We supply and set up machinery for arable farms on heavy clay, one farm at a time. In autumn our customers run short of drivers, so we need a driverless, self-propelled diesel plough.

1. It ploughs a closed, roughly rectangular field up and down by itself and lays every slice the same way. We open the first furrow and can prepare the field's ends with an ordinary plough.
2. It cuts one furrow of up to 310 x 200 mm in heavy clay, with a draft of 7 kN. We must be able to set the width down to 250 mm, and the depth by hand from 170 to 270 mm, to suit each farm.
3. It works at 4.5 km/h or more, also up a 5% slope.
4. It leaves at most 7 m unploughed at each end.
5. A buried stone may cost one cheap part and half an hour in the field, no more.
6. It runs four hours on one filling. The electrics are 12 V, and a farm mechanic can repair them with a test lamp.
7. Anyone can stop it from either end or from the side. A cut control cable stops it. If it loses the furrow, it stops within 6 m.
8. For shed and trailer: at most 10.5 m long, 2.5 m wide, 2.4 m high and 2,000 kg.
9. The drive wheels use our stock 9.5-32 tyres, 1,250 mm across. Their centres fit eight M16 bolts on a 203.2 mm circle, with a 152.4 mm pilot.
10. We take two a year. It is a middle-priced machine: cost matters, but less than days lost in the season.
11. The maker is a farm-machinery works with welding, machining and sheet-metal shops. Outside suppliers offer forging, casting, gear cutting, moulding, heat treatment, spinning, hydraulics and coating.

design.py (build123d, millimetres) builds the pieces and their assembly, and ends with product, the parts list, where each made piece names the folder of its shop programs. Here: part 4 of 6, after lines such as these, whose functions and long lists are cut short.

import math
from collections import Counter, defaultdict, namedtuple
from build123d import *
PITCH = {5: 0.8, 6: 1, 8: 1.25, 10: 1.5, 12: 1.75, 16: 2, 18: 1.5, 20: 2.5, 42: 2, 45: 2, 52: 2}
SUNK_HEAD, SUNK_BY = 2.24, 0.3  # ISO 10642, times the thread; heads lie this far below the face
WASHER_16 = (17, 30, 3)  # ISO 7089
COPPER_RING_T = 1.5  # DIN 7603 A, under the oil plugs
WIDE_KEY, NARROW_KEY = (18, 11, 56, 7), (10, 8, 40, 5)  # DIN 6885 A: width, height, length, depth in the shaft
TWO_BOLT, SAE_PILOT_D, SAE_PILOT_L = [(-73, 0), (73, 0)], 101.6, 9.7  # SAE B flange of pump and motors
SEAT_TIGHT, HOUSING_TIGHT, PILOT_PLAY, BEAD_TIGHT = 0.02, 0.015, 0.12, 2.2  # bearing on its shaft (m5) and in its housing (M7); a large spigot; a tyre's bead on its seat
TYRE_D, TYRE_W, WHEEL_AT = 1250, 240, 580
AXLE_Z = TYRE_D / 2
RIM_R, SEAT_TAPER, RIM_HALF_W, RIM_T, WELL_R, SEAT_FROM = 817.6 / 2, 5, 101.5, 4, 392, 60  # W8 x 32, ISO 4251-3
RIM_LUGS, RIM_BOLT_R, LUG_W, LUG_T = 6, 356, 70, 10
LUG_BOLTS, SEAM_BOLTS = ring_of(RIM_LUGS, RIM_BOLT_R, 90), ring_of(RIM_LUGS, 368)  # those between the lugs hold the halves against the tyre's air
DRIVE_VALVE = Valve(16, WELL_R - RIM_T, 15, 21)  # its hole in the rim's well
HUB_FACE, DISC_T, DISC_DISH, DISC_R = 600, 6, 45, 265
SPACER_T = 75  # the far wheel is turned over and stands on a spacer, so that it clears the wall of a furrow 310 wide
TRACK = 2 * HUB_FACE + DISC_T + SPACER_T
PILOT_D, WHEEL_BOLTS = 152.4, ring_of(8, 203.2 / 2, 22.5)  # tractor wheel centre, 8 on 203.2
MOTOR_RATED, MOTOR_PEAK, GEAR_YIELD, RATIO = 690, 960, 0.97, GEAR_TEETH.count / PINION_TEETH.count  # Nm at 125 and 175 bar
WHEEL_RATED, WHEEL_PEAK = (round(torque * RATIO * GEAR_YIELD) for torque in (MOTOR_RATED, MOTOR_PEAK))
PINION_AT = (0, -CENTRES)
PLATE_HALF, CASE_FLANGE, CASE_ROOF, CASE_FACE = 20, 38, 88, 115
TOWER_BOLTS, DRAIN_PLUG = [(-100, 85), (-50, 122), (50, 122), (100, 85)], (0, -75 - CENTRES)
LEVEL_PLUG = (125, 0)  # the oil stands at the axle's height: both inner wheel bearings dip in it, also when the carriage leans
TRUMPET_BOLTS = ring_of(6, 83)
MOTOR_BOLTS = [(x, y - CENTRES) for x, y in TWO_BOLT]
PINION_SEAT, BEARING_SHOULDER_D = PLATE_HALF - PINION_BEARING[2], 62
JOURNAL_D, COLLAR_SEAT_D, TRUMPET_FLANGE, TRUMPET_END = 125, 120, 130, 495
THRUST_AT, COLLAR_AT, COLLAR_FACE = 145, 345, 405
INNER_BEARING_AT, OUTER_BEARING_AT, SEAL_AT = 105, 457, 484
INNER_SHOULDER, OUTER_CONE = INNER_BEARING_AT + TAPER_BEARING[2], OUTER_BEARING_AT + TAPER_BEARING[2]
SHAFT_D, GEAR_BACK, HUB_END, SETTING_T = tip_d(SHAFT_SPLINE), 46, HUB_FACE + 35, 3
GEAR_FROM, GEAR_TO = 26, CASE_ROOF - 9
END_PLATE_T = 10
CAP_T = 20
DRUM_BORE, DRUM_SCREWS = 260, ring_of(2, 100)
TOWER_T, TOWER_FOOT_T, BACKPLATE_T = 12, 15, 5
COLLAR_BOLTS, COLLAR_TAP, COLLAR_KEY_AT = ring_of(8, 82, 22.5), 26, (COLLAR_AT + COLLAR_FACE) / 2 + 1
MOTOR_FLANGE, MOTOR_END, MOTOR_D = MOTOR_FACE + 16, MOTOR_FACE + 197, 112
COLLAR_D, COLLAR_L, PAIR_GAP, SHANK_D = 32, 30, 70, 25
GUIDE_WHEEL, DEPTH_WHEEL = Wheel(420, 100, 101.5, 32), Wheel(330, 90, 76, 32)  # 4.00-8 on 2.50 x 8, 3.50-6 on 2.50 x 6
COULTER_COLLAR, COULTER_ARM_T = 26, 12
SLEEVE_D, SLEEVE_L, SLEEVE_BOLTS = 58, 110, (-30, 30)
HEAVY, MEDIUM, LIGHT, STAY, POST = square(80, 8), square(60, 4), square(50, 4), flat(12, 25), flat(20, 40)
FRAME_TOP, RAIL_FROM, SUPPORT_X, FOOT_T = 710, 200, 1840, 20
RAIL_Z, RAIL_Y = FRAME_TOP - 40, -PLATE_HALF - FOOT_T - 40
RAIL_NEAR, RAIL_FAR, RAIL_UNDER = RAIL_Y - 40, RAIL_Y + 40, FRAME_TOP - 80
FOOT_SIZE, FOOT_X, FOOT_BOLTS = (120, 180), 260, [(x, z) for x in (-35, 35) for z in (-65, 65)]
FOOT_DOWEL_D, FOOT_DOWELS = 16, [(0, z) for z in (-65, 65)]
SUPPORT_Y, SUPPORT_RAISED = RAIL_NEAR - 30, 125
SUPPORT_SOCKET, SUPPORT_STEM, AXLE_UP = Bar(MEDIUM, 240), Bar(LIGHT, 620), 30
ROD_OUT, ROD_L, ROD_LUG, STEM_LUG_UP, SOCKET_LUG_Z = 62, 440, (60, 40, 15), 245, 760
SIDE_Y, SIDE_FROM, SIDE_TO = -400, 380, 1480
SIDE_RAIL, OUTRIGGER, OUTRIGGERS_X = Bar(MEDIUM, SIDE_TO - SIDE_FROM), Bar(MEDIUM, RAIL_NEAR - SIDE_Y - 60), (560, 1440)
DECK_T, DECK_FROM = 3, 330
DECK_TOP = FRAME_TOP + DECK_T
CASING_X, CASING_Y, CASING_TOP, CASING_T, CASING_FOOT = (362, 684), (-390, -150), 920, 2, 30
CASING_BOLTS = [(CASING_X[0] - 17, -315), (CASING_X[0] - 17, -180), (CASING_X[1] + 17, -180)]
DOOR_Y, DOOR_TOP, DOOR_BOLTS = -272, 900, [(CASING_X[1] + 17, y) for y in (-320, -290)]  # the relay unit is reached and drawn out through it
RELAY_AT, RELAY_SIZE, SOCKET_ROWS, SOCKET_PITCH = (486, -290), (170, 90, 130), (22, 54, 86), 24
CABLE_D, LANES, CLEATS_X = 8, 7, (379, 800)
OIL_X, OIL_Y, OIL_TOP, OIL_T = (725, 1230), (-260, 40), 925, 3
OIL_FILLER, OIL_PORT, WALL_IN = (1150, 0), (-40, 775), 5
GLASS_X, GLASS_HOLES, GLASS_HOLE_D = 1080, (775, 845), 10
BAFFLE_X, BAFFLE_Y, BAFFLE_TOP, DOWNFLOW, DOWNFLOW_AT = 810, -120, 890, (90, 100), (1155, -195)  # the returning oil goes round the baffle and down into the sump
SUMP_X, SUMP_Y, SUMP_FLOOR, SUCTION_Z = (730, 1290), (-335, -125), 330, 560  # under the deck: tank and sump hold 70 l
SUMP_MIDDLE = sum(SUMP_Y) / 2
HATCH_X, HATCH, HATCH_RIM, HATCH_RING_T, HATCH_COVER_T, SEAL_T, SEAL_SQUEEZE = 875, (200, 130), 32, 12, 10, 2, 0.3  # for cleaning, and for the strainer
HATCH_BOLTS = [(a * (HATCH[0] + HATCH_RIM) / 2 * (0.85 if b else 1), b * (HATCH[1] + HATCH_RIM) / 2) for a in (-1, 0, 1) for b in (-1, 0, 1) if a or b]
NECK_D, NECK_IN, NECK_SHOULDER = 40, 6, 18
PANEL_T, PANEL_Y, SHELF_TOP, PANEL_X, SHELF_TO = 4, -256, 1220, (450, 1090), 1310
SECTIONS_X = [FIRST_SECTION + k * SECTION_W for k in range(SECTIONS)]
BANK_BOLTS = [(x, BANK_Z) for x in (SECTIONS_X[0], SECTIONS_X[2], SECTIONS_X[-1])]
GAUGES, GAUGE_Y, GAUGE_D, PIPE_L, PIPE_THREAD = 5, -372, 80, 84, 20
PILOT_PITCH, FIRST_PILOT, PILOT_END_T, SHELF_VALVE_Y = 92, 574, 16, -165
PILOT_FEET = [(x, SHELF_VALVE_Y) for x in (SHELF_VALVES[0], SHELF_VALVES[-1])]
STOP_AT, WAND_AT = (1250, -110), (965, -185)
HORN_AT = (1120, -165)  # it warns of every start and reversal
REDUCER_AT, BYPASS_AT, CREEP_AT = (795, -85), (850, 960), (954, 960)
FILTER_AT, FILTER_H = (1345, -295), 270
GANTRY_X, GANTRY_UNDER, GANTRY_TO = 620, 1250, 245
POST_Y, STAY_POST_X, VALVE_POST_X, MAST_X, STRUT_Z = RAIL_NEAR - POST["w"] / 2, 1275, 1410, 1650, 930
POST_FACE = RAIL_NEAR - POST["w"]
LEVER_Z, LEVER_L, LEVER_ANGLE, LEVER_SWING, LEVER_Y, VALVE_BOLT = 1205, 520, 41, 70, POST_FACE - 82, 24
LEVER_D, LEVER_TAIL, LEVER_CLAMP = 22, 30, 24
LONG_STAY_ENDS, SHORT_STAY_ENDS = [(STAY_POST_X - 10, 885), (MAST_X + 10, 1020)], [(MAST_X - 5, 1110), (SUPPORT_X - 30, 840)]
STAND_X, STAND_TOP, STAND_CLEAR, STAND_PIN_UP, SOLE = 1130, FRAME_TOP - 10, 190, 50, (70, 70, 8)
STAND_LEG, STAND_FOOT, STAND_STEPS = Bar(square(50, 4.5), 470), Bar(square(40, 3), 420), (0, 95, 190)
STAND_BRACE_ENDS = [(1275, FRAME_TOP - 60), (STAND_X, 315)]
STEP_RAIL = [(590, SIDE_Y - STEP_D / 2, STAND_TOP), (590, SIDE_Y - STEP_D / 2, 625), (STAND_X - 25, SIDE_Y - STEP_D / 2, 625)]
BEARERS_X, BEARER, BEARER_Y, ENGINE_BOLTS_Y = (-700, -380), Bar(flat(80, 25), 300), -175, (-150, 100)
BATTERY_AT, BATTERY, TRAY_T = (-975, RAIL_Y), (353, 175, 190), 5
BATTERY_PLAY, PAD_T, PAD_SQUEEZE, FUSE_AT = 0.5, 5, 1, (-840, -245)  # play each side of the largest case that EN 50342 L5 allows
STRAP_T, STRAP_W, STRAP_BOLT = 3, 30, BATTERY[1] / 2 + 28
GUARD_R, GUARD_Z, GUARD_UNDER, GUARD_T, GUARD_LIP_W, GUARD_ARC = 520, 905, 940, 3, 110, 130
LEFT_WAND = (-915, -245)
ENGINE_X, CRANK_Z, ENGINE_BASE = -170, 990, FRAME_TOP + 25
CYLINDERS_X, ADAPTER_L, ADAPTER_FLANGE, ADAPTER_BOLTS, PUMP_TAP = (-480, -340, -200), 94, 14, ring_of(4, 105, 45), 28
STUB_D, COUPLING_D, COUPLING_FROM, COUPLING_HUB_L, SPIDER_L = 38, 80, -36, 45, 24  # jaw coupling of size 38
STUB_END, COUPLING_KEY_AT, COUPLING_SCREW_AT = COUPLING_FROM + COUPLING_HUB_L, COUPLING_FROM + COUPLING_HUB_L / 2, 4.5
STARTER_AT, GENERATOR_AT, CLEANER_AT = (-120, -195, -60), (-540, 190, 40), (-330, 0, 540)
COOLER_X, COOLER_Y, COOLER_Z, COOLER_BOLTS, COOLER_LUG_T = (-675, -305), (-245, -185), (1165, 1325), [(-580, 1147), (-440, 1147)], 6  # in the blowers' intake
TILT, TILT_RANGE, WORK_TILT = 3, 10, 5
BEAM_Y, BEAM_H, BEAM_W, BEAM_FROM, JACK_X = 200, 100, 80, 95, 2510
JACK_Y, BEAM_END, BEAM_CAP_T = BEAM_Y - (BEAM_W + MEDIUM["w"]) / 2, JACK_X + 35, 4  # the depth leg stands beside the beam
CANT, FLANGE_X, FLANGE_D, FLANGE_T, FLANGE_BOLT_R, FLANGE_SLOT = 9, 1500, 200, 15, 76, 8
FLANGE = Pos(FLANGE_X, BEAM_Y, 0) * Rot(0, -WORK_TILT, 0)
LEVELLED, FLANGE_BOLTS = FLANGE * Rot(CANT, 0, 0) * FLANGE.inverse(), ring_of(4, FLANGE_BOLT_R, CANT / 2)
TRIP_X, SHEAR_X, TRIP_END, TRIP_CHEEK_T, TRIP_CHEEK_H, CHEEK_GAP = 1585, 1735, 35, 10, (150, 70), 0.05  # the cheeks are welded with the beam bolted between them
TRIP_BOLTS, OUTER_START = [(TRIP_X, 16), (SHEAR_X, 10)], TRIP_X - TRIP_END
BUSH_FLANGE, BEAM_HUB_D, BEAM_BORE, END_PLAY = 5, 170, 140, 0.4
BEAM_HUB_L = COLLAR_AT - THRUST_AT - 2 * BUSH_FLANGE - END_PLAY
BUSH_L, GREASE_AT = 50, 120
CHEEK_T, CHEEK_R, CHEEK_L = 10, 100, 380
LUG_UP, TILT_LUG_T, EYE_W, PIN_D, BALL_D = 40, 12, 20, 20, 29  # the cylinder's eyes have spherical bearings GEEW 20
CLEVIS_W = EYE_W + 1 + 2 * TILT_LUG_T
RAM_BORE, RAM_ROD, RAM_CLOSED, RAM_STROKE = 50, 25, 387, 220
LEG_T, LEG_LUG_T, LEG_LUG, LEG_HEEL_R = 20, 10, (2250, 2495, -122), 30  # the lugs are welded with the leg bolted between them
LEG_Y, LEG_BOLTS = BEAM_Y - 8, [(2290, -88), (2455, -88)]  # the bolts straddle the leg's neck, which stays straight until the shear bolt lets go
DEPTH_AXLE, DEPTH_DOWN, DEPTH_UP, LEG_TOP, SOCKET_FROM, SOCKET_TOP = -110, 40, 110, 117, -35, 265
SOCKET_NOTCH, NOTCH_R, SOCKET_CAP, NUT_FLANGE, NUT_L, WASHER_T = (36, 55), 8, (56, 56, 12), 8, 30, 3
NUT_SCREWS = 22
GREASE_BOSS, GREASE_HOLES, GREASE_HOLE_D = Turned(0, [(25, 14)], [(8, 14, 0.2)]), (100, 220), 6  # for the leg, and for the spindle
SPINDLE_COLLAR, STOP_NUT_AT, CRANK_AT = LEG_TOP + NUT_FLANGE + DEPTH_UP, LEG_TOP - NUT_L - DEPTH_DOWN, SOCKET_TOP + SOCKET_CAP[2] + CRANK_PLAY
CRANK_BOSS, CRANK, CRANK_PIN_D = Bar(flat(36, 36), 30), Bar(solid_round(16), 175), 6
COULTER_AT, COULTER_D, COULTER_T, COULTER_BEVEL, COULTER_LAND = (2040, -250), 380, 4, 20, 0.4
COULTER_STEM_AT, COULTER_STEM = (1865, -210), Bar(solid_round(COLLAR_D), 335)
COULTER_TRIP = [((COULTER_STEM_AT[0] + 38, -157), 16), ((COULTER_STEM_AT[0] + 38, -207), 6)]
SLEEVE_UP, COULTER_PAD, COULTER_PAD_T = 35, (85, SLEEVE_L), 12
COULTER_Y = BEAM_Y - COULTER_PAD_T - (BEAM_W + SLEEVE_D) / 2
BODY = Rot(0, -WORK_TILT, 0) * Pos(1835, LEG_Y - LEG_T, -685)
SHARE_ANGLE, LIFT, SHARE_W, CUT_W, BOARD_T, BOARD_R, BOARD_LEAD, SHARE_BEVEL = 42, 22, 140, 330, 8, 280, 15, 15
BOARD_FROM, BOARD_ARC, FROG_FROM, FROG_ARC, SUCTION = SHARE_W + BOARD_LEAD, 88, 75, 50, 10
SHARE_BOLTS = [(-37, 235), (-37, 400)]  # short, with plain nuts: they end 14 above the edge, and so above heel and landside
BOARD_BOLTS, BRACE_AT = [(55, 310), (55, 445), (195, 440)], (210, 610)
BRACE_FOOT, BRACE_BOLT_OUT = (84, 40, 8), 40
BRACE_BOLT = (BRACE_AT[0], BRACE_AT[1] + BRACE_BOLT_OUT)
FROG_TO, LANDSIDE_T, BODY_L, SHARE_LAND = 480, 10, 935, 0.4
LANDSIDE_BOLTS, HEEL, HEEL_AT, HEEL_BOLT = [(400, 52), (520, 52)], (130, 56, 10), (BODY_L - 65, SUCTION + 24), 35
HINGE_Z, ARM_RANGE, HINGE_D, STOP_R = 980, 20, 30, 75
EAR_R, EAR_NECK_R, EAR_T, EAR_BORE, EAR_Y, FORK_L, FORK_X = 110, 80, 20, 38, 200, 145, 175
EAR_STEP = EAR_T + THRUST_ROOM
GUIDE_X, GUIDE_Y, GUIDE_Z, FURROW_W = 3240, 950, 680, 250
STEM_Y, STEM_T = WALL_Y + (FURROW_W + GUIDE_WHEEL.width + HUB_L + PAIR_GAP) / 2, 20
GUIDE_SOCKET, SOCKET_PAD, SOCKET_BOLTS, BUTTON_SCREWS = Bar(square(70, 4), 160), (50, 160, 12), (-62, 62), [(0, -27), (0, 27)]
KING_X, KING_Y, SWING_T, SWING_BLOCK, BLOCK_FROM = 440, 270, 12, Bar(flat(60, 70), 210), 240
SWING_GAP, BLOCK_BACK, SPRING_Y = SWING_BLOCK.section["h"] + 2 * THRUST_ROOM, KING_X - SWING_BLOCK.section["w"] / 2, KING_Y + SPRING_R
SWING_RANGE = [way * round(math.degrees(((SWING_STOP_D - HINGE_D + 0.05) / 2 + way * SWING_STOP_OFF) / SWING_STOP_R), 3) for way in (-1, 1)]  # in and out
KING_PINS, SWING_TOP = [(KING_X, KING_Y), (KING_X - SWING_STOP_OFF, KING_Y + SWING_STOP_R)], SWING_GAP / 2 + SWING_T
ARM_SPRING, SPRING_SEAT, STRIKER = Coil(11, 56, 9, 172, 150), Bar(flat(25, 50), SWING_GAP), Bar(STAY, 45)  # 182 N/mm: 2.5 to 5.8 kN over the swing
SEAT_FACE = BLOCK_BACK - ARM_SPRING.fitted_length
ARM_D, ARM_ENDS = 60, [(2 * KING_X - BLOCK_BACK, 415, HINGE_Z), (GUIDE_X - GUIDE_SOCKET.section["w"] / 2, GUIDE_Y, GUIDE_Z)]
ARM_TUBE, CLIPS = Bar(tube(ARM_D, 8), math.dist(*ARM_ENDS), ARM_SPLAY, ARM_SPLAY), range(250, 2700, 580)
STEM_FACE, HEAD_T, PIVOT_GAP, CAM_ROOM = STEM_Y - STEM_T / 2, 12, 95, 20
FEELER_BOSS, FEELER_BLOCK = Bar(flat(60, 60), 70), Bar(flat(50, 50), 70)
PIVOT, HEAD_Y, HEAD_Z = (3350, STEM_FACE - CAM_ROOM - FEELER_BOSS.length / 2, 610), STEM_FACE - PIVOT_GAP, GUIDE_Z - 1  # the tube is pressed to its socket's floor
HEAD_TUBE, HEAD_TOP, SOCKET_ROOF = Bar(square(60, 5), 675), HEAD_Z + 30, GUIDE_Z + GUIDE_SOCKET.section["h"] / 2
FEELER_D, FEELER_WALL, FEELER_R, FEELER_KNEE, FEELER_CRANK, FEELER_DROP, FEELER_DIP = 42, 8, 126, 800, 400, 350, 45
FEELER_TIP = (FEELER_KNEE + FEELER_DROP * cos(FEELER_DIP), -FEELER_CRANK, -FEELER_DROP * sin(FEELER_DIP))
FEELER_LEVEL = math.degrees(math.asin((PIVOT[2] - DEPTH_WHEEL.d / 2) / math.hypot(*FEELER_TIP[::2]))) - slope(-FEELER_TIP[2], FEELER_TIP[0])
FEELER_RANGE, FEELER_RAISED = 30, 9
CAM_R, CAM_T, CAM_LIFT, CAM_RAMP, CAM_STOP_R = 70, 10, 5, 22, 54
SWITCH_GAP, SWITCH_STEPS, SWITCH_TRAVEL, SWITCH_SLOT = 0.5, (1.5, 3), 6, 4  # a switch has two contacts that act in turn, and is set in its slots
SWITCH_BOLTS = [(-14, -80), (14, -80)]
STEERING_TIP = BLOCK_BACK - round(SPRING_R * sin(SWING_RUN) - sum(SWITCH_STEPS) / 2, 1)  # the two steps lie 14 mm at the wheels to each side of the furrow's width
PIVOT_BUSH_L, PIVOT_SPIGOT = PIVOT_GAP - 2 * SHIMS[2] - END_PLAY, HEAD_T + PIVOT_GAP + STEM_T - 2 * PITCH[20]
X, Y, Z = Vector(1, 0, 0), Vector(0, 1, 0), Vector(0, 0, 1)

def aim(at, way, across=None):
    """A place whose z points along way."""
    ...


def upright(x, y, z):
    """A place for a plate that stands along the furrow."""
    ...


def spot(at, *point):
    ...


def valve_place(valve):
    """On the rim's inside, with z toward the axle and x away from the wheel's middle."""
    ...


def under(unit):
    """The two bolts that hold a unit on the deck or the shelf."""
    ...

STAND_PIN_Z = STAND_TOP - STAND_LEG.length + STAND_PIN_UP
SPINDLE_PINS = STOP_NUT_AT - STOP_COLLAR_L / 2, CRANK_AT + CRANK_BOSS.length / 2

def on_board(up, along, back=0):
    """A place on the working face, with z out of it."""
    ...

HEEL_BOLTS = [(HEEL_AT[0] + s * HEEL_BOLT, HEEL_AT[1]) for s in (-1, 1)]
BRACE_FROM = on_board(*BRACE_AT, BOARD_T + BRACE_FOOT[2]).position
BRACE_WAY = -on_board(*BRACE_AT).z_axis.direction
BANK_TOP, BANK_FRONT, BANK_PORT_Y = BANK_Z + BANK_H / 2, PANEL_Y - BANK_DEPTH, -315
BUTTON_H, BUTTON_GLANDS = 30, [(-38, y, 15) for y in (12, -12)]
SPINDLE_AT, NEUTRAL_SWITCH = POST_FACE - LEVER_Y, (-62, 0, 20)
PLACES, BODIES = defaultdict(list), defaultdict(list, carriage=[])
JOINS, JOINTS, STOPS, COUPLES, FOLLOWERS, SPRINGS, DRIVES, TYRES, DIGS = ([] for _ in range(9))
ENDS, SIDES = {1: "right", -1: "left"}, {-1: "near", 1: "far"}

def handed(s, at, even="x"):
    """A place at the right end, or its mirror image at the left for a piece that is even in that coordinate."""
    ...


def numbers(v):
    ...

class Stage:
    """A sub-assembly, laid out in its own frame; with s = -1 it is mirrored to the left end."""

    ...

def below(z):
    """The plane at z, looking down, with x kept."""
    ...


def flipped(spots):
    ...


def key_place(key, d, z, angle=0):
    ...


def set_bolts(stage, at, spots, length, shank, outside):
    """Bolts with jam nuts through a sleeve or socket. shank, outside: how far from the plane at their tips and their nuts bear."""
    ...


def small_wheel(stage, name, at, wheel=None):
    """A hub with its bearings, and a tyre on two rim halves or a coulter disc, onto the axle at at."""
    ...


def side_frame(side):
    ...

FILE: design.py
def final_drive(side):
    wheel, motor = SIDES[side] + " wheel", SIDES[side] + " motor"
    d = Stage(SIDES[side] + " final drive", frame=side_frame(side))
    trumpet = d.put("Trumpet", Location())
    shaft = d.put("Wheel shaft", Location(), travel=480, body=wheel)
    d.put("Setting ring", Pos(0, 0, OUTER_BEARING_AT - SETTING_T), travel=170, body=wheel)
    for at, way in ((Pos(0, 0, OUTER_BEARING_AT), Z), (below(INNER_SHOULDER), -Z)):
        cup, cone = d.unit([("Taper bearing cup", at, None), ("Taper bearing cone", at, wheel)], way, 170)
        JOINS.extend([[cup, trumpet, "press"], [cone, shaft, "press"]])
    d.put("Shaft seal", Pos(0, 0, SEAL_AT), travel=140, press=trumpet)
    case = d.put("Gear case", Location(), -Z, 130)
    d.fit("Cap screw M12x35", Pos(0, 0, TRUMPET_FLANGE), TRUMPET_BOLTS)
    gear = d.put("Final gear", Location(), -Z, body=wheel)
    d.put("End plate", Pos(0, 0, GEAR_BACK - END_PLATE_T), -Z, body=wheel)
    d.put("Bolt M20x45", below(GEAR_BACK - END_PLATE_T), body=wheel)
    at = Pos(*PINION_AT) * Rot(0, 0, 90)
    pinion = d.put("Pinion", at, -Z, 180, motor)
    for bearing, z, way, housing in (("Socket bearing", CASE_ROOF, Z, case), ("Pinion bearing", PINION_SEAT, -Z, "Centre plate-1")):
        outer, inner = d.unit([(bearing + " outer", at * Pos(0, 0, z), None), (bearing + " inner", at * Pos(0, 0, z), motor)], way, 90)
        JOINS.extend([[inner, pinion, "press"], [outer, housing, "press"]])
    d.put("Motor adapter", Pos(*PINION_AT), travel=40)
    by = d.unit([("Wheel motor", Pos(*PINION_AT), None), ("Motor rotor", at, motor)], Z, 80)
    d.fit("Cap screw M12x65", Pos(0, 0, MOTOR_FLANGE), MOTOR_BOLTS, 70)
    plugs, vent = ([LEVEL_PLUG] + TOWER_BOLTS[:2] + TOWER_BOLTS[3:], TOWER_BOLTS[2:3]) if side < 0 else ([LEVEL_PLUG], [])
    for thread, piece, spots in ((16, "Bolt M16x16", plugs), (16, "Breather", vent), (10, "Bolt M10x20", [DRAIN_PLUG])):  # level, fillers, vent and drain
        if spots:
            d.fit(f"Copper ring {thread}", Pos(0, 0, CASE_FACE), spots, 30)
            d.fit(piece, Pos(0, 0, CASE_FACE + COPPER_RING_T), spots, 30)
    d.joint(wheel, "carriage", (0, 0, WHEEL_AT), Y)
    d.joint(motor, "carriage", (*PINION_AT, GEAR_FROM), Y)
    COUPLES.append({"follows": motor, "drive": wheel, "ratio": -RATIO, "between": [pinion, gear]})
    DRIVES.append({"joint": wheel, "by": by, "rated": WHEEL_RATED, "peak": WHEEL_PEAK, "speed": 127, "brake": True})  # 42.5 l/min a motor: 5 km/h
    return d


def wheel_end(machine, side):
    """Collar, brake and hub on the end of a trumpet."""
    wheel = SIDES[side] + " wheel"
    e = Stage("", frame=side_frame(side))
    e.steps = machine.steps
    for angle in (0, 180):
        e.put("Key 18x11", key_place(WIDE_KEY, COLLAR_SEAT_D, COLLAR_KEY_AT, angle), travel=20, press=f"Trumpet-{1 + (side > 0)}")
    e.put("Axle collar", Location(), travel=280)
    e.put("Set screw M12x40", aim((0, (COLLAR_SEAT_D - PILOT_PLAY) / 2 + 40, COLLAR_KEY_AT), Y), travel=45)
    if side > 0:
        e.put("Outer tower", Pos(0, 0, COLLAR_FACE + TOWER_T / 2), travel=220)
    else:
        guard = Stage("guard")
        stay_plate = guard.put("Guard stay", e.frame * Pos(0, 0, COLLAR_FACE + TOWER_T / 2))
        sheet = guard.put("Guard sheet", upright(0, GUARD_T / 2 - COLLAR_FACE, GUARD_Z), Y, weld=stay_plate)
        guard.put("Guard lip", Pos(0, -COLLAR_FACE, GUARD_Z) * Rot(0, 0, -90), -Y, weld=sheet)
        e.take(guard, Z, 220)
    e.put("Brake", Location(), travel=220)
    e.fit("Bolt M12x40", Pos(0, 0, COLLAR_FACE + TOWER_T + BACKPLATE_T), COLLAR_BOLTS, 45)
    hub = Stage(SIDES[side] + " hub", wheel, e.frame)
    hub.put("Wheel hub", Location())
    hub.put("Brake drum", Location(), -Z)
    hub.fit("Sunk screw M10x35", Pos(0, 0, HUB_FACE - SUNK_BY), DRUM_SCREWS)
    e.take(hub, Z, 190)
    e.put("Hub cap", Pos(0, 0, HUB_END), body=wheel)
    e.put("Bolt M20x55", Pos(0, 0, HUB_END + CAP_T), body=wheel)


def drive_wheel(machine, side):
    wheel, frame = SIDES[side] + " wheel", side_frame(side) * (below(TRACK) if side > 0 else Location())
    centre, w = (Stage(SIDES[side] + name, wheel, frame) for name in (" wheel centre", " wheel with tyre"))
    disc = centre.put("Wheel disc", Pos(0, 0, HUB_FACE))
    for k in range(RIM_LUGS):
        centre.put("Rim lug", Rot(0, 0, k * 360 / RIM_LUGS) * Pos(0, 0, WHEEL_AT + RIM_T), -Z, weld=disc)
    halves, outward = [below(WHEEL_AT), Pos(0, 0, WHEEL_AT)], side < 0
    rims = [w.put("Drive rim", halves[0])]
    tyre = w.put("Drive tyre", halves[outward], Z, 260, press=rims[0])
    rims.append(w.put("Drive rim", halves[1], travel=150, press=tyre))
    for piece, k in (("Drive tyre valve", outward), ("Drive rim plug", not outward)):
        w.put(piece, halves[k] * valve_place(DRIVE_VALVE), travel=10, press=rims[k])
    w.fit("Bolt M12x25", Pos(0, 0, WHEEL_AT + RIM_T), SEAM_BOLTS)
    w.fit("Lock nut M12", below(WHEEL_AT - RIM_T), SEAM_BOLTS)
    w.take(centre, Z, 150)
    w.fit("Bolt M16x40", Pos(0, 0, WHEEL_AT + RIM_T + LUG_T), LUG_BOLTS)
    w.fit("Lock nut M16", below(WHEEL_AT - RIM_T), LUG_BOLTS)
    e = Stage("", wheel, side_frame(side))
    e.steps = machine.steps
    out = SPACER_T * (side > 0)
    if out:
        e.put("Track spacer", Location())
    e.take(w, Z, 260)
    e.fit(f"Bolt M16x{45 + out}", Pos(0, 0, HUB_FACE + out + DISC_T), WHEEL_BOLTS, 70 + out)
    TYRES.append([wheel, tyre])


def along(ends, y):
    """The place of a flat bar between two points (x, z)."""
    (x0, z0), (x1, z1) = ends
    return aim((x0, y, z0), (x1 - x0, 0, z1 - z0), Y)


SUCTION_AT, RETURN_AT = aim((SUMP_X[0] + OIL_T / 2, SUMP_MIDDLE, SUCTION_Z), -X, Y), aim((OIL_X[1] - WALL_IN, *OIL_PORT), X, Y)
HATCH_AT = Pos(HATCH_X, SUMP_MIDDLE, 0) * below(SUMP_FLOOR)


def deck_with_tanks():
    """The oil tank stands on the deck and the sump hangs under it; they are welded to it before it goes on the rails."""
    d, tank, sump = Stage("deck with tanks"), Stage("oil tank"), Stage("sump")
    deck, trough = d.put("Deck", Location()), tank.put("Oil trough", Location())
    walls = [tank.put(piece, aim((x, 0, 0), X, Y), way, weld=trough) for piece, x, way in (("Oil tank end", OIL_X[0] + WALL_IN, -X), ("Return end", OIL_X[1] - WALL_IN, X))]
    tank.put("Return union", RETURN_AT, weld=walls[1])
    tank.put("Baffle", upright(0, BAFFLE_Y, 0), Z, 220, weld=[trough, walls[1]])
    tank.put("Level glass", Pos(GLASS_X, OIL_Y[0], 0), -Y, weld=trough)
    d.take(tank, Z, 100)
    lid = d.put("Oil tank lid", Pos(0, 0, OIL_TOP - OIL_T / 2), weld=[trough, *walls])
    d.put("Tank neck", Pos(*OIL_FILLER, OIL_TOP - NECK_IN), weld=lid)
    d.put("Cable cleat", Pos(CLEATS_X[1], 0, OIL_TOP), weld=lid)
    d.put("Double cable cleat", Pos(CLEATS_X[0], 0, DECK_TOP), weld=deck)
    hung = [sump.put("Sump", Rot(0, 0, -90))]
    hung += [sump.put("Sump side", upright(0, y - s * WALL_IN, 0), Y * s, weld=hung[0]) for y, s in zip(SUMP_Y, SIDES)]
    sump.put("Suction union", SUCTION_AT, weld=hung[0])
    sump.put("Hatch ring", HATCH_AT * Pos(0, 0, HATCH_RING_T / 2), weld=hung[0])
    d.take(sump, -Z, 100)
    JOINS.extend([name, deck, "weld"] for name in [trough, *hung])
    return d, deck, lid


def right_superstructure(f, rail, socket):
    """Deck, oil tank, valve panel, gantry, stays and stand, all welded to the right rail."""
    z = FRAME_TOP - 30
    riggers = [f.put("Outrigger", aim((x, RAIL_NEAR, z), -Y), weld=rail) for x in OUTRIGGERS_X]
    side = f.put("Side rail", aim((SIDE_FROM, SIDE_Y + 30, z), X), -Y, weld=riggers)
    post = f.put("Gantry post", Pos(GANTRY_X, RAIL_FAR + 40, RAIL_UNDER), Y, weld=rail)
    arm = f.put("Gantry arm", aim((GANTRY_X, RAIL_FAR + 80, GANTRY_UNDER + 40), Y), weld=post)
    for s in (-1, 1):
        f.put("Tilt lug", upright(GANTRY_X, BEAM_Y + s * (CLEVIS_W - TILT_LUG_T) / 2, GANTRY_UNDER - LUG_UP) * Rot(0, 0, 180), -Z, weld=arm)
    tanks, deck, lid = deck_with_tanks()
    f.take(tanks, Z, 450)
    JOINS.extend([deck, name, "weld"] for name in (rail, side))
    f.put("Valve panel", Location(), -Y, 300, weld=[lid, post])
    short = f.put("Stay post", aim((STAY_POST_X, POST_Y, DECK_TOP), Z, Y), weld=deck)
    tall = f.put("Valve post", aim((VALVE_POST_X, POST_Y, DECK_TOP), Z, Y), weld=deck)
    mast = f.put("Mast", aim((MAST_X, POST_Y, RAIL_UNDER), Z, Y), -Y, weld=rail)
    f.put("Strut", aim((VALVE_POST_X + 20, POST_Y, STRUT_Z), X, Y), Y, weld=[tall, mast])
    f.put("Long stay", along(LONG_STAY_ENDS, POST_FACE - STAY["w"] / 2), -Y, weld=[short, tall, mast])
    f.put("Short stay", along(SHORT_STAY_ENDS, POST_FACE - STAY["w"] / 2), -Y, weld=[mast, socket])
    leg = f.put("Stand leg", aim((STAND_X, SIDE_Y - 25, STAND_TOP - STAND_LEG.length), Z), -Y, weld=side)
    brace = f.put("Stand brace", along(STAND_BRACE_ENDS, SIDE_Y + 6), -Z, weld=[side, leg])
    f.put("Stand tie", aim((STAND_X + 25, *STEP_RAIL[1][1:]), X), -Y, weld=[leg, brace])
    f.put("Step rail", Location(), -Y, weld=[side, leg])


REDUCER = Pos(*REDUCER_AT) * below(SHELF_TOP - PANEL_T)

def controls(f):
    """Relays, valves, dials and stop switches on the right frame."""
    def standing(piece, at, top, t):
        f.put(piece, Pos(*at, top), Y if piece == "Relay unit" else Z, 320 if piece == "Relay unit" else 100)
        f.fit("Bolt M8x16", below(top - t), flipped(under(at)), 30)

    casing = Stage("casing")
    hood = casing.put("Casing", Rot(0, 0, -90))
    casing.put("Casing front", upright(0, CASING_Y[0] + 3, 0), weld=hood)
    f.take(casing, -X, 420)
    standing("Relay unit", RELAY_AT, DECK_TOP, DECK_T)
    f.put("Casing door", Rot(0, 0, -90), X)
    f.fit("Bolt M8x16", Pos(0, 0, DECK_TOP + CASING_T), CASING_BOLTS + DOOR_BOLTS, 30)
    f.fit("Lock nut M8", below(FRAME_TOP), flipped(CASING_BOLTS + DOOR_BOLTS), 30)
    strainer = f.record("Suction strainer", SUCTION_AT * Rot(180, 0, 0))
    f.steps.append({"put": [strainer], "path": [[50, 0, 0], [0, 0, -350]]})
    cover = HATCH_AT * Pos(0, 0, HATCH_RING_T + SEAL_T - SEAL_SQUEEZE + HATCH_COVER_T)
    f.put("Hatch gasket", HATCH_AT * Pos(0, 0, HATCH_RING_T + (SEAL_T - SEAL_SQUEEZE) / 2))
    f.put("Hatch cover", cover * Pos(0, 0, -HATCH_COVER_T / 2))
    f.fit("Bolt M8x20", cover, HATCH_BOLTS, 30)
    f.put("Copper ring 16", cover, travel=30)
    f.put("Bolt M16x16", cover * Pos(0, 0, COPPER_RING_T), travel=30)  # drain plug
    f.put("Suction hose end", SUCTION_AT)
    end = f.record("Hose end", RETURN_AT)
    f.steps.append({"put": [end], "path": [[150, 0, 0], [0, 300, 0]]})
    standing("Return filter", FILTER_AT, DECK_TOP, DECK_T)
    f.put("Reducing valve", REDUCER, Y, 200)
    f.fit("Bolt M8x16", Pos(0, 0, SHELF_TOP), under(REDUCER_AT), 30)
    f.put("Solenoid valve", Pos(0, SHELF_VALVE_Y, SHELF_TOP))
    f.fit("Bolt M8x16", below(SHELF_TOP - PANEL_T), flipped([bolt for foot in PILOT_FEET for bolt in under(foot)]), 30)
    standing("Horn", HORN_AT, SHELF_TOP, PANEL_T)
    standing("Stop button", STOP_AT, SHELF_TOP, PANEL_T)
    standing("Right stop wand", WAND_AT, SHELF_TOP, PANEL_T)
    f.put("Valve bank", Location(), -Y)
    f.fit("Bolt M10x20", aim((0, PANEL_Y + PANEL_T, 0), Y), flipped(BANK_BOLTS), 30)
    spots = [(x, GAUGE_Y) for x in SECTIONS_X[:GAUGES]]
    f.fit("Standpipe", Pos(0, 0, BANK_TOP), spots)
    f.fit("Gauge", Pos(0, 0, BANK_TOP + PIPE_L), spots)
    f.put("Filler cap", Pos(*OIL_FILLER, OIL_TOP - NECK_IN + NECK_SHOULDER))
    at = upright(VALVE_POST_X, POST_FACE, LEVER_Z)
    spindle = at * Rot(0, 0, 180 - LEVER_ANGLE)
    pair = f.unit([("Hand valve", at, None), ("Valve spindle", spindle, "hand lever")], -Y)
    f.fit("Bolt M8x35", at * below(-POST["w"]), [(0, s * VALVE_BOLT) for s in (-1, 1)])
    lever = Stage("lever with grip", "hand lever", spindle)
    shank = lever.put("Hand lever", aim((-LEVER_TAIL, 0, SPINDLE_AT), X))
    lever.put("Lever grip", aim((LEVER_L - 35, -LEVER_D / 2, SPINDLE_AT), -Y), weld=shank)
    f.take(lever, spindle.x_axis.direction, 70)
    f.put("Set screw M10x12", spindle * Pos(0, 0, SPINDLE_AT + LEVER_D / 2 + 12), travel=20, body="hand lever")
    f.joint("hand lever", "carriage", (VALVE_POST_X, LEVER_Y, LEVER_Z), Y, range=[0, LEVER_SWING], holds_by=pair)
    STOPS.extend({"joint": "hand lever", "at": end, "between": pair} for end in (0, LEVER_SWING))
    foot = Stage("stand foot")
    inner = foot.put("Stand foot", Pos(STAND_X, SIDE_Y - 25, STAND_CLEAR + SOLE[2]))
    foot.put("Stand sole", Pos(STAND_X, SIDE_Y - 25, STAND_CLEAR + SOLE[2] / 2), -Z, weld=inner)
    f.take(foot, -Z, 420)
    f.put("Bolt M10x65", aim((STAND_X, SIDE_Y - 50, STAND_PIN_Z), -Y))
    f.put("Lock nut M10", aim((STAND_X, SIDE_Y, STAND_PIN_Z), Y), travel=30)


def half_frame(machine, s):
    f = Stage(ENDS[s] + " frame", s=s)
    rail = f.put("Rail", aim((RAIL_FROM, RAIL_Y, RAIL_Z), X, Y))
    f.put("Rail foot", upright(FOOT_X, -PLATE_HALF - FOOT_T / 2, RAIL_Z), Y, weld=rail)
    socket = f.put("Support socket", Pos(SUPPORT_X, SUPPORT_Y, RAIL_UNDER), -Y, weld=rail)
    f.put("Socket lug", Pos(SUPPORT_X + 30, SUPPORT_Y, SOCKET_LUG_Z), X, even="z", weld=socket)
    if s > 0:
        right_superstructure(f, rail, socket)
        controls(f)
    else:
        g = Stage("")
        g.steps = f.steps
        for x in BEARERS_X:
            g.put("Engine bearer", aim((x, BEARER_Y, (FRAME_TOP + ENGINE_BASE) / 2), Y), Z, weld=rail)
        g.put("Battery tray", Pos(*BATTERY_AT, FRAME_TOP) * Rot(0, 0, -90), weld=rail)
        tray = Pos(*BATTERY_AT, FRAME_TOP + TRAY_T)
        g.put("Battery", tray)
        strap, feet = Stage("strap with pad", frame=tray), [(0, side * STRAP_BOLT) for side in (-1, 1)]
        hat = strap.put("Battery strap", Location())
        strap.put("Battery pad", Pos(0, 0, BATTERY[2] - PAD_SQUEEZE), -Z, 220, glue=hat)
        g.take(strap, Z, 220)
        g.fit("Bolt M8x20", tray * Pos(0, 0, STRAP_T), feet)
        g.fit("Lock nut M8", tray * below(-TRAY_T), feet, 30)
        for piece, at in (("Left stop wand", LEFT_WAND), ("Main fuse", FUSE_AT)):
            g.put(piece, Pos(*at, FRAME_TOP + TRAY_T))
            g.fit("Bolt M8x16", below(FRAME_TOP), flipped(under(at)), 30)
    axle_z = GUIDE_WHEEL.d / 2 + SUPPORT_RAISED * (s > 0)
    leg, lug_z = Stage(ENDS[s] + " support", s=s), axle_z + STEM_LUG_UP
    stem = leg.put("Support stem", Pos(SUPPORT_X, SUPPORT_Y, axle_z - AXLE_UP))
    axle = aim((SUPPORT_X, SUPPORT_Y + 25 + COLLAR_L, axle_z), Y)
    leg.put("Stub axle", axle, weld=stem)
    leg.put("Stem lug", Pos(SUPPORT_X + 25, SUPPORT_Y, lug_z), X, even="z", weld=stem)
    rod_at, half = Pos(SUPPORT_X + ROD_OUT, SUPPORT_Y), ROD_LUG[2] / 2
    leg.put("Height rod", rod_at * Pos(0, 0, lug_z + ROD_L - 10), travel=40)
    leg.put("Nut M16", rod_at * Pos(0, 0, lug_z + half), travel=ROD_L)
    leg.put("Nut M16", rod_at * below(SOCKET_LUG_Z - half), Z, ROD_L)
    small_wheel(leg, ENDS[s] + " support wheel", axle, GUIDE_WHEEL)
    f.take(leg, -Z, 420)
    f.put("Nut M16", rod_at * Pos(0, 0, SOCKET_LUG_Z + half), travel=270)
    machine.take(f, X * s, 200)
    foot = upright(s * FOOT_X, -PLATE_HALF - FOOT_T, RAIL_Z)
    for x, z in FOOT_DOWELS:
        machine.put("Dowel 16x50", foot * Pos(x, z, -50), travel=55, press="Centre plate-1")
    machine.fit("Bolt M16x50", foot, FOOT_BOLTS, 55)


TIPPED = Pos(0, 0, AXLE_Z) * Rot(0, -TILT, 0)
RAM_FOOT, RAM_HEAD = spot(TIPPED, GANTRY_X, BEAM_Y, BEAM_H / 2 + LUG_UP), Vector(GANTRY_X, BEAM_Y, GANTRY_UNDER - LUG_UP)
RAM = aim(RAM_HEAD, RAM_FOOT - RAM_HEAD, -X)


def levelled(s):
    """The frame of the beam's outer end, and of all that it carries."""
    return TIPPED * handed(s, LEVELLED)


def trip_flange(s):
    t = Stage(ENDS[s] + " flange with cheeks", "tilt", levelled(s), s)
    flange = t.put("Beam flange", FLANGE * aim((FLANGE_T / 2, 0, 0), X, Y))
    for side in (-1, 1):
        t.put("Trip cheek", upright(0, BEAM_Y + side * ((BEAM_W + TRIP_CHEEK_T) / 2 + CHEEK_GAP), 0), X, even="z", weld=flange)
    return t


def outer_beam(tipping, s):
    o, e = (Stage(name, "tilt", levelled(s), s) for name in (ENDS[s] + " outer beam", ""))
    beam = o.put("Outer beam", aim((OUTER_START, BEAM_Y, 0), X, Y))
    for sleeve, (x, _) in zip(("Pivot sleeve", "Shear sleeve"), TRIP_BOLTS):
        o.put(sleeve, aim((x, BEAM_Y - BEAM_W / 2, 0), Y), weld=beam)
    o.put("Beam cap", aim((BEAM_END + BEAM_CAP_T / 2, BEAM_Y, 0), X, Y), weld=beam)
    socket = o.put("Depth socket", Pos(JACK_X, JACK_Y, SOCKET_FROM), -Y, even="y", weld=beam)
    o.put("Socket cap", Pos(JACK_X, JACK_Y, SOCKET_TOP + SOCKET_CAP[2] / 2), weld=socket)
    for z in GREASE_HOLES:
        at = aim((JACK_X - MEDIUM["w"] / 2, JACK_Y, z), -X)
        o.put("Grease boss", at, travel=30, weld=socket)
        o.put("Grease nipple", at * Pos(0, 0, GREASE_BOSS.outside[0][1]), travel=20)
    pad = o.put("Coulter pad", upright(0, BEAM_Y - (BEAM_W + COULTER_PAD_T) / 2, 0), even="z", weld=beam)
    o.put("Clamp sleeve", Pos(COULTER_STEM_AT[0], COULTER_Y, SLEEVE_UP) * Rot(0, 0, 180), -Y, weld=pad)
    for side in (-1, 1):
        o.put("Leg lug", upright(0, LEG_Y + side * ((LEG_T + LEG_LUG_T) / 2 + CHEEK_GAP), 0), -Z, even="z", weld=beam)
    e.steps = tipping.steps
    e.take(o, X, 240)
    half = BEAM_W / 2 + CHEEK_GAP + TRIP_CHEEK_T
    for (x, d), bolt, length in zip(TRIP_BOLTS, ("Bolt", "Shear bolt"), (130, 120)):
        e.put(f"{bolt} M{d}x{length}", aim((x, BEAM_Y + half, 0), Y), travel=length + 5)
        e.put(f"Lock nut M{d}", upright(x, BEAM_Y - half, 0), travel=35)


def tipping_beam():
    b = Stage("tipping beam", "tilt", TIPPED)
    near = THRUST_AT + BUSH_FLANGE + END_PLAY / 2
    hub = b.put("Beam hub", aim((0, near, 0), Y))
    cheek = b.put("Beam cheek", upright(0, BEAM_Y - (BEAM_W + CHEEK_T) / 2, 0), weld=hub)
    beams, ends = [], [Stage("", "tilt", TIPPED, s) for s in ENDS]
    for e in ends:
        e.steps = b.steps
        beams.append(e.put("Beam", aim((BEAM_FROM, BEAM_Y, 0), X, Y), Y, 200, weld=cheek))
        e.put("Beam flange", FLANGE * aim((-FLANGE_T / 2, 0, 0), X, Y), weld=beams[-1])
    b.put("Beam cheek", upright(0, BEAM_Y + (BEAM_W + CHEEK_T) / 2, 0), Y, 130, weld=[hub, *beams])
    for side in (-1, 1):
        b.put("Tilt lug", upright(GANTRY_X, BEAM_Y + side * (CLEVIS_W - TILT_LUG_T) / 2, BEAM_H / 2 + LUG_UP), Z, weld=beams[0])
    b.put("Beam bush", aim((0, near, 0), Y), -Y, press=hub)
    b.put("Beam bush", aim((0, near + BEAM_HUB_L, 0), -Y), Y, press=hub)
    b.put("Grease nipple", aim((0, near + GREASE_AT, BEAM_HUB_D / 2), Z), travel=20)
    for e in ends:
        e.take(trip_flange(e.s), X, 100)
        for fastener, way, spots in (("Bolt M16x60", X, FLANGE_BOLTS), ("Lock nut M16", -X, flipped(FLANGE_BOLTS))):
            face = FLANGE * aim(way * FLANGE_T, way, Y)
            for hole in spots:
                e.put("Washer M16", face * Pos(hole), travel=40)
                e.put(fastener, face * Pos(*hole, WASHER_16[2]), travel=65)
        outer_beam(b, e.s)
    b.joint("tilt", "carriage", (0, BEAM_Y, 0), Y, range=[TILT - TILT_RANGE, TILT + TILT_RANGE])
    return b


def tilt_cylinder(machine):
    out = (RAM_FOOT - RAM_HEAD).length - RAM_CLOSED
    by = machine.unit([("Cylinder barrel", RAM, "cylinder"), ("Cylinder rod", RAM * Pos(0, 0, out), "piston")], X, 150)
    for eye, body in ((RAM_HEAD, "carriage"), (RAM_FOOT, "tilt")):
        at = aim(eye + Y * CLEVIS_W / 2, -Y)
        machine.put("Clevis pin", at, Y, body=body)
        machine.put("Lock nut M16", at * Pos(0, 0, CLEVIS_W), travel=35, body=body)
    machine.joint("cylinder", "carriage", RAM_HEAD, Y)
    machine.joint("piston", "cylinder", RAM_HEAD, RAM.z_axis.direction, "slide", range=[-out, RAM_STROKE - out])
    STOPS.extend({"joint": "piston", "at": end, "between": by} for end in JOINTS[-1]["range"])
    # Rated and peak are where the reducing valve holds and where it lets oil back; its flow regulators set the speed. Brake: the centred spool locks the oil in
    DRIVES.append({"joint": "tilt", "by": by, "rated": 7000, "peak": 8400, "speed": 7, "brake": True})


def depth_screw(machine, s):
    """Returns the leg, for its wheel, which goes on after the plough body."""
    slide, crank = ENDS[s] + " depth", ENDS[s] + " crank"
    frame = levelled(s) * handed(s, Pos(JACK_X, JACK_Y, 0))
    leg, screw, handle, e = (Stage(ENDS[s] + name, body, frame, s) for name, body in
                             ((" depth leg", slide), (" depth screw", crank), (" crank handle", crank), ("", crank)))
    tube_ = leg.put("Depth leg", Pos(0, 0, DEPTH_AXLE - AXLE_UP))
    axle = aim((0, -25 - COLLAR_L, DEPTH_AXLE), -Y)
    leg.put("Stub axle", axle, weld=tube_)
    spindle = screw.put("Depth spindle", Location())
    nut = screw.put("Depth nut", Pos(0, 0, LEG_TOP), -Z, 130, slide)
    stop = screw.put("Stop collar", Pos(0, 0, STOP_NUT_AT), -Z, 40)
    screw.put("Dowel 6x36", aim((0, 18, SPINDLE_PINS[0]), -Y), travel=50, press=stop)
    screw.put("Thrust washer", Pos(0, 0, SOCKET_TOP - WASHER_T))
    leg.take(screw, Z, 130)
    for side in (-1, 1):
        leg.put("Sunk screw M5x12", aim((side * 25, 0, LEG_TOP - NUT_SCREWS), X * side), travel=30)
    e.steps = machine.steps
    e.take(leg, -Z, 380)
    boss = handle.put("Crank boss", Pos(0, 0, CRANK_AT))
    handle.put("Crank", aim((-18, 0, CRANK_AT + CRANK_BOSS.length / 2), -X), weld=boss)
    e.take(handle, Z, 60)
    e.put("Dowel 6x36", aim((0, 18, SPINDLE_PINS[1]), -Y), travel=50, press=boss)
    up, lead = frame.z_axis.direction, PITCH[20] / 360
    e.joint(slide, "tilt", (0, 0, 0), up, "slide", range=[-DEPTH_DOWN, DEPTH_UP])
    e.joint(crank, "tilt", (0, 0, CRANK_AT), up, range=[-DEPTH_UP / lead, DEPTH_DOWN / lead])
    COUPLES.append({"follows": slide, "drive": crank, "ratio": -lead, "between": [nut, spindle]})
    STOPS.extend([{"joint": slide, "at": -DEPTH_DOWN, "between": [nut, stop]}, {"joint": slide, "at": DEPTH_UP, "between": [nut, spindle]}])
    leg.steps = machine.steps
    return leg, axle


def coulter(machine, s):
    c, a, e = (Stage(name, "tilt", levelled(s), s) for name in (ENDS[s] + " coulter with stem", ENDS[s] + " coulter arm with axle", ""))
    stem = c.put("Coulter stem", Pos(COULTER_STEM_AT[0], COULTER_Y, COULTER_STEM_AT[1]))
    face = COULTER_Y - COLLAR_D / 2 - COULTER_ARM_T  # between head and arm
    c.put("Coulter head", upright(0, face + COULTER_ARM_T / 2, 0), even="z", weld=stem)
    arm = a.put("Coulter arm", upright(0, face - COULTER_ARM_T / 2, 0), even="z")
    axle = aim((COULTER_AT[0], face + COULTER_COLLAR, COULTER_AT[1]), Y)
    a.put("Coulter axle", axle, weld=arm)
    c.take(a, -Y, 100)
    for ((x, z), d), bolt in zip(COULTER_TRIP, ("Bolt M16x45", "Shear bolt M6x35")):
        c.put(bolt, upright(x, face - COULTER_ARM_T, z))
        c.put(f"Lock nut M{d}", aim((x, face + COULTER_ARM_T, z), Y), travel=35)
    DIGS.append(small_wheel(c, ENDS[s] + " coulter", axle))
    e.steps = machine.steps
    e.take(c, -Z, 180)
    set_bolts(e, upright(COULTER_STEM_AT[0], COULTER_Y, SLEEVE_UP), [(0, z) for z in SLEEVE_BOLTS], 35, COLLAR_D / 2, SLEEVE_D / 2)


def plough_body(machine, s):
    hand, frame = ENDS[s].title(), levelled(s) * handed(s, BODY)
    p, side = Stage(ENDS[s] + " plough body", "tilt", frame, s), Stage(ENDS[s] + " landside with brace", "tilt", frame, s)
    first = len(BODIES["tilt"])

    def bolted(at, grip, length, nut="Lock nut M12"):
        p.put(f"Plough bolt M12x{length}", at * Pos(0, 0, -SUNK_BY), travel=60)
        p.put(nut, at * below(-grip), travel=22)

    leg = p.put("Plough leg", upright(0, LANDSIDE_T + LEG_T / 2, 0), even="z")
    p.put(hand + " frog", Location(), Y, weld=leg)
    landside = side.put(hand + " landside", upright(0, LANDSIDE_T / 2, 0))
    brace = side.put("Board brace", aim(BRACE_FROM, BRACE_WAY, BRACE_WAY.cross(Y) * -1), Y, weld=landside)
    side.put("Brace foot", on_board(*BRACE_AT, BOARD_T + BRACE_FOOT[2] / 2), even="z", weld=brace)
    p.take(side, X, 400)
    for x, z in LANDSIDE_BOLTS:
        bolted(upright(x, 0, z), LANDSIDE_T + LEG_T, 50)
    p.put("Heel", upright(HEEL_AT[0], -HEEL[2] / 2, HEEL_AT[1]))
    for x, z in HEEL_BOLTS:
        bolted(upright(x, -HEEL[2], z), LANDSIDE_T + HEEL[2], 40)
    p.put(hand + " mouldboard", Location(), on_board(100, 0).z_axis.direction, 150)
    p.put(hand + " share", on_board(-BOARD_FROM, 0))
    for place in SHARE_BOLTS:
        bolted(on_board(*place), 2 * BOARD_T, 30, "Nut M12")
    for place in [BRACE_BOLT] + BOARD_BOLTS:
        bolted(on_board(*place), 2 * BOARD_T, 35)
    p.led_in((1, 0.3, -1), 300)  # the upper nut goes in between leg and frog
    DIGS.extend(BODIES["tilt"][first:])
    e = Stage("", "tilt", levelled(s), s)
    e.steps = machine.steps
    e.take(p, -Z, 150)
    half = LEG_T / 2 + CHEEK_GAP + LEG_LUG_T
    for x, z in LEG_BOLTS:  # from the land side, since the mouldboard stands before the rear hole
        e.put("Bolt M20x70", upright(x, LEG_Y - half, z), travel=75)
        e.put("Lock nut M20", aim((x, LEG_Y + half, z), Y), travel=31)


def limit_switch(stage, name, at, cam):
    pair = stage.unit([("Limit switch", at, None), ("Switch plunger", at, name)], -at.y_axis.direction, 60)
    stage.fit("Cap screw M5x40", at * upright(0, -15, 0), SWITCH_BOLTS, 50)
    stage.joint(name, stage.body, at.position, stage.place(at).z_axis.direction, "slide", range=[-SWITCH_TRAVEL, 0])
    STOPS.extend({"joint": name, "at": end, "between": pair} for end in (-SWITCH_TRAVEL, 0))
    FOLLOWERS.append({"joint": name, "between": [pair[1], cam], "toward": 1})


REVERSING_SWITCH = aim((PIVOT[0] - CAM_R - SWITCH_GAP, STEM_FACE - 15, PIVOT[2]), X, -Z)


def feeler(head, s, stop_pin):
    name, raised = ENDS[s] + " feeler", FEELER_RAISED * (s < 0)
    f = Stage(name + " with wheel", name, handed(s, Pos(PIVOT) * Rot(0, FEELER_LEVEL - raised, 0)), s)
    boss = f.put("Feeler boss", aim((0, -FEELER_BOSS.length / 2, 0), Y))
    cam = f.put("Feeler cam", upright(0, (FEELER_BOSS.length + CAM_T) / 2, 0), Y, even="z", weld=boss)
    lever = f.put(ENDS[s].title() + " feeler", Location(), X, weld=boss)
    tip, half = Pos(FEELER_TIP) * Rot(0, FEELER_DIP, 0), FEELER_BLOCK.length / 2
    end = f.put("Feeler block", tip * aim((0, -half, 0), Y), tip.x_axis.direction, weld=lever)
    axle = tip * aim((0, -half - COLLAR_L, 0), -Y)
    f.put("Stub axle", axle, weld=end)
    f.put("Feeler bush", aim((0, HEAD_Y + (PIVOT_GAP - PIVOT_BUSH_L) / 2 - PIVOT[1], 0), Y), -Y, press=boss)
    small_wheel(f, name + " wheel", axle, DEPTH_WHEEL)
    head.take(f, -Z, 130)
    for y, way in ((HEAD_Y, Y), (STEM_FACE, -Y)):
        head.put("Shim pack", aim((PIVOT[0], y, PIVOT[2]), way), X)
    head.put("Feeler pin", aim((PIVOT[0], HEAD_Y - HEAD_T, PIVOT[2]), Y), -Y, 165)
    head.put("Lock nut M20", aim((PIVOT[0], STEM_FACE + STEM_T, PIVOT[2]), Y), travel=40)
    ends = [raised - FEELER_RANGE, raised + FEELER_RANGE]
    head.joint(name, head.body, PIVOT, Y * s, range=ends, holds_by="load")
    STOPS.extend({"joint": name, "at": end, "between": [cam, stop_pin]} for end in ends)
    limit_switch(head, ENDS[s] + " reversing switch", REVERSING_SWITCH, cam)


def arm_head(s):
    """The stem with its tube, the feeler and the two guide wheels."""
    h = Stage(ENDS[s] + " head with wheels", ENDS[s] + " swing", s=s)
    stem = h.put("Guide stem", upright(0, STEM_Y, 0), even="z")
    tube_ = h.put("Head tube", aim((GUIDE_X, HEAD_Y, HEAD_Z), Y), travel=130, weld=stem)
    h.put("Head plate", upright(0, HEAD_Y - HEAD_T / 2, 0), even="z", weld=tube_)
    h.put("Guide axle", aim((GUIDE_X, STEM_Y, GUIDE_WHEEL.d / 2), Y), travel=160, weld=stem)
    feeler(h, s, h.put("Feeler stop", aim((PIVOT[0], STEM_FACE + STEM_T, PIVOT[2] + CAM_STOP_R), -Y), Y, 50, weld=stem))
    for side, which in ((1, "outer"), (-1, "inner")):
        small_wheel(h, f"{ENDS[s]} {which} guide wheel", aim((GUIDE_X, STEM_Y + side * PAIR_GAP / 2, GUIDE_WHEEL.d / 2), Y * side), GUIDE_WHEEL)
    return h


ARM_WAY = (Vector(ARM_ENDS[1]) - Vector(ARM_ENDS[0])).normalized()
ARM = aim(ARM_ENDS[0], ARM_WAY, ARM_WAY.cross(X))
CLIP_PLACES = [aim(ARM.position + ARM_WAY * d, ARM_WAY, ARM_WAY.cross(Z) * -1) for d in CLIPS]
STEERING_SWITCH = aim((STEERING_TIP, SPRING_Y, HINGE_Z + SWING_TOP + 15), X, -Y)
END_STOP = Pos(GUIDE_X, GUIDE_Y, SOCKET_ROOF + SOCKET_PAD[2])  # a stop button on each arm's end


def swinging_arm(s):
    """The arm from its swing block outward, with guide wheels and feeler. Returns its stage, block and striker."""
    a, top = Stage(ENDS[s] + " arm with feeler", ENDS[s] + " swing", s=s), SWING_BLOCK.section["h"] / 2
    boss = a.put("Swing block", aim((KING_X, BLOCK_FROM, HINGE_Z), Y), even="y")
    striker = a.put("Striker", Pos(BLOCK_BACK + STAY["w"] / 2, SPRING_Y, HINGE_Z + top), weld=boss)
    arm = a.put("Arm tube", ARM, X, weld=boss)
    socket = a.put("Guide socket", aim((GUIDE_X, GUIDE_Y - GUIDE_SOCKET.length / 2, GUIDE_Z), Y), X, weld=arm)
    a.put("Socket pad", END_STOP * Pos(0, 0, -SOCKET_PAD[2] / 2), weld=socket)
    for up in (-1, 1):
        a.put("Arm bush", aim((KING_X, KING_Y, HINGE_Z + up * top), -Z * up), Z * up, 40, press=boss)
    a.put("Cap screw M20x30", aim((BLOCK_BACK, SPRING_Y, HINGE_Z), -X), travel=40)  # its head locates the spring
    for at in CLIP_PLACES:
        a.put("Cable clip", at, clamp=arm)
        a.steps[-1] = {"put": a.steps[-1]["put"], "in_place": "opened"}
    a.take(arm_head(s), -Y, 220)
    set_bolts(a, END_STOP, [(0, y) for y in SOCKET_BOLTS], 40, HEAD_TOP - END_STOP.position.Z, 0)
    a.put("End stop button", END_STOP, even="y")
    a.fit("Cap screw M5x40", END_STOP * Pos(0, 0, BUTTON_H), BUTTON_SCREWS, 50)
    return a, boss, striker


def guide_arm(machine, s):
    name, swing = ENDS[s] + " arm", ENDS[s] + " swing"
    a = Stage(name + " with fork", name, s=s)
    a.joint(name, "carriage", (0, ARM_ENDS[0][1], HINGE_Z), Y * s, range=[-ARM_RANGE, ARM_RANGE], holds_by="load")  # it is free, and rests on its wheels
    a.joint(swing, name, (KING_X, KING_Y, HINGE_Z), Z * s, range=SWING_RANGE, holds_by="load")  # the furrow's wall holds it against its spring
    inner_y = EAR_Y + EAR_STEP * (s < 0)
    outer_y = inner_y + FORK_L + EAR_T
    fork = a.put("Fork tube", aim((FORK_X, inner_y + EAR_T / 2, HINGE_Z), Y))
    ears = [a.put("Arm ear", upright(0, inner_y, HINGE_Z), even="z", weld=fork),
            a.put("Cam ear" if s > 0 else "Switch ear", upright(0, outer_y, HINGE_Z), Y, even="z", weld=fork)]
    lower = a.put("Lower swing plate", Pos(0, 0, HINGE_Z - SWING_TOP + SWING_T / 2), -Z, even="z", weld=fork)
    seat = a.put("Spring seat", Pos(SEAT_FACE - SPRING_SEAT.section["w"] / 2, SPRING_Y, HINGE_Z - SWING_GAP / 2), weld=lower)
    a.put("Upper swing plate", Pos(0, 0, HINGE_Z + SWING_TOP - SWING_T / 2), even="z", weld=[fork, seat])
    a.put("Arm bush", aim((0, inner_y - s * EAR_T / 2, HINGE_Z), Y * s), -Y * s, 40, press=ears[0])  # no flange lies between the two inner ears
    a.put("Arm bush", aim((0, outer_y + EAR_T / 2, HINGE_Z), -Y), Y, 40, press=ears[1])
    at = aim((SEAT_FACE, SPRING_Y, HINGE_Z), X)
    a.put("Cap screw M20x30", at, travel=260)
    spring = a.put("Arm spring", at, travel=260)
    SPRINGS.append({"copy": spring, "from": [name, numbers((s * SEAT_FACE, SPRING_Y, HINGE_Z))], "to": [swing, numbers((s * BLOCK_BACK, SPRING_Y, HINGE_Z))]})
    arm, boss, striker = swinging_arm(s)
    a.take(arm, X, 120)
    for up in (-1, 1):
        a.put("Shim pack", aim((KING_X, KING_Y, HINGE_Z + up * SWING_GAP / 2), -Z * up), X)
    for x, y in KING_PINS:  # the stop pin goes in last, with the arm pulled over against its spring
        pin = a.put("King pin", aim((x, y, HINGE_Z + SWING_TOP), -Z), Z, 140)
        a.put("Lock nut M20", aim((x, y, HINGE_Z - SWING_TOP), -Z), travel=40)
    STOPS.extend({"joint": swing, "at": end, "between": [boss, pin]} for end in SWING_RANGE)
    limit_switch(a, ENDS[s] + " steering switch", STEERING_SWITCH, striker)
    if s < 0:
        limit_switch(a, "overrun switch", aim((0, outer_y - EAR_T / 2 - 15, HINGE_Z + EAR_R + SWITCH_GAP), -Z, -X), "Cam ear-1")
    machine.take(a, Z, 260)
    STOPS.extend({"joint": name, "at": end, "between": [ears[0], "Hinge pin-2"]} for end in (-ARM_RANGE, ARM_RANGE))


ENGINE = Pos(ENGINE_X, 0, CRANK_Z)
SHAFT_LINE = ENGINE * aim((0, 0, 0), X, Y)

def power_unit(machine):
    p = Stage("power unit")
    by = p.unit([("Engine", ENGINE, None), ("Crankshaft", SHAFT_LINE, "crankshaft")], Z)
    p.put("Key 10x8", SHAFT_LINE * key_place(NARROW_KEY, STUB_D, COUPLING_KEY_AT), travel=15, body="crankshaft", press=by[1])
    p.put("Coupling", SHAFT_LINE, body="crankshaft")
    p.put("Set screw M8x20", SHAFT_LINE * aim((-(STUB_D - 0.02) / 2 - 20, 0, COUPLING_SCREW_AT), -X), travel=25, body="crankshaft")
    p.put("Pump adapter", SHAFT_LINE, travel=110)
    p.fit("Cap screw M12x35", SHAFT_LINE * Pos(0, 0, ADAPTER_FLANGE), ADAPTER_BOLTS)
    p.unit([("Pump", SHAFT_LINE, None), ("Pump shaft", SHAFT_LINE, "crankshaft")], X, 70)
    p.fit("Cap screw M12x35", SHAFT_LINE * Pos(0, 0, ADAPTER_L + 16), TWO_BOLT, 45)
    for piece, at, way in (("Starter", STARTER_AT, -Y), ("Generator", GENERATOR_AT, Y)):
        at = ENGINE * aim(at, X * way.Y, -Z)
        p.put(piece, at, way, 150)
        p.fit("Cap screw M12x35", at * Pos(0, 0, 14), TWO_BOLT, 45)
    p.put("Air cleaner", ENGINE * Pos(CLEANER_AT))
    p.fit("Bolt M8x20", ENGINE * Pos(CLEANER_AT) * Pos(0, 0, 6), [(-170, 0), (170, 0)])
    p.put("Oil cooler", Location(), -Y)
    p.fit("Bolt M10x25", upright(0, COOLER_Y[1] - COOLER_LUG_T, 0), COOLER_BOLTS)
    machine.take(p, Z, 500)
    machine.fit("Bolt M16x50", below(FRAME_TOP), [(x, -y) for x in BEARERS_X for y in ENGINE_BOLTS_Y], 60)
    machine.joint("crankshaft", "carriage", ENGINE.position, X)
    DRIVES.append({"joint": "crankshaft", "by": by, "rated": 140, "peak": 155, "speed": 12000})
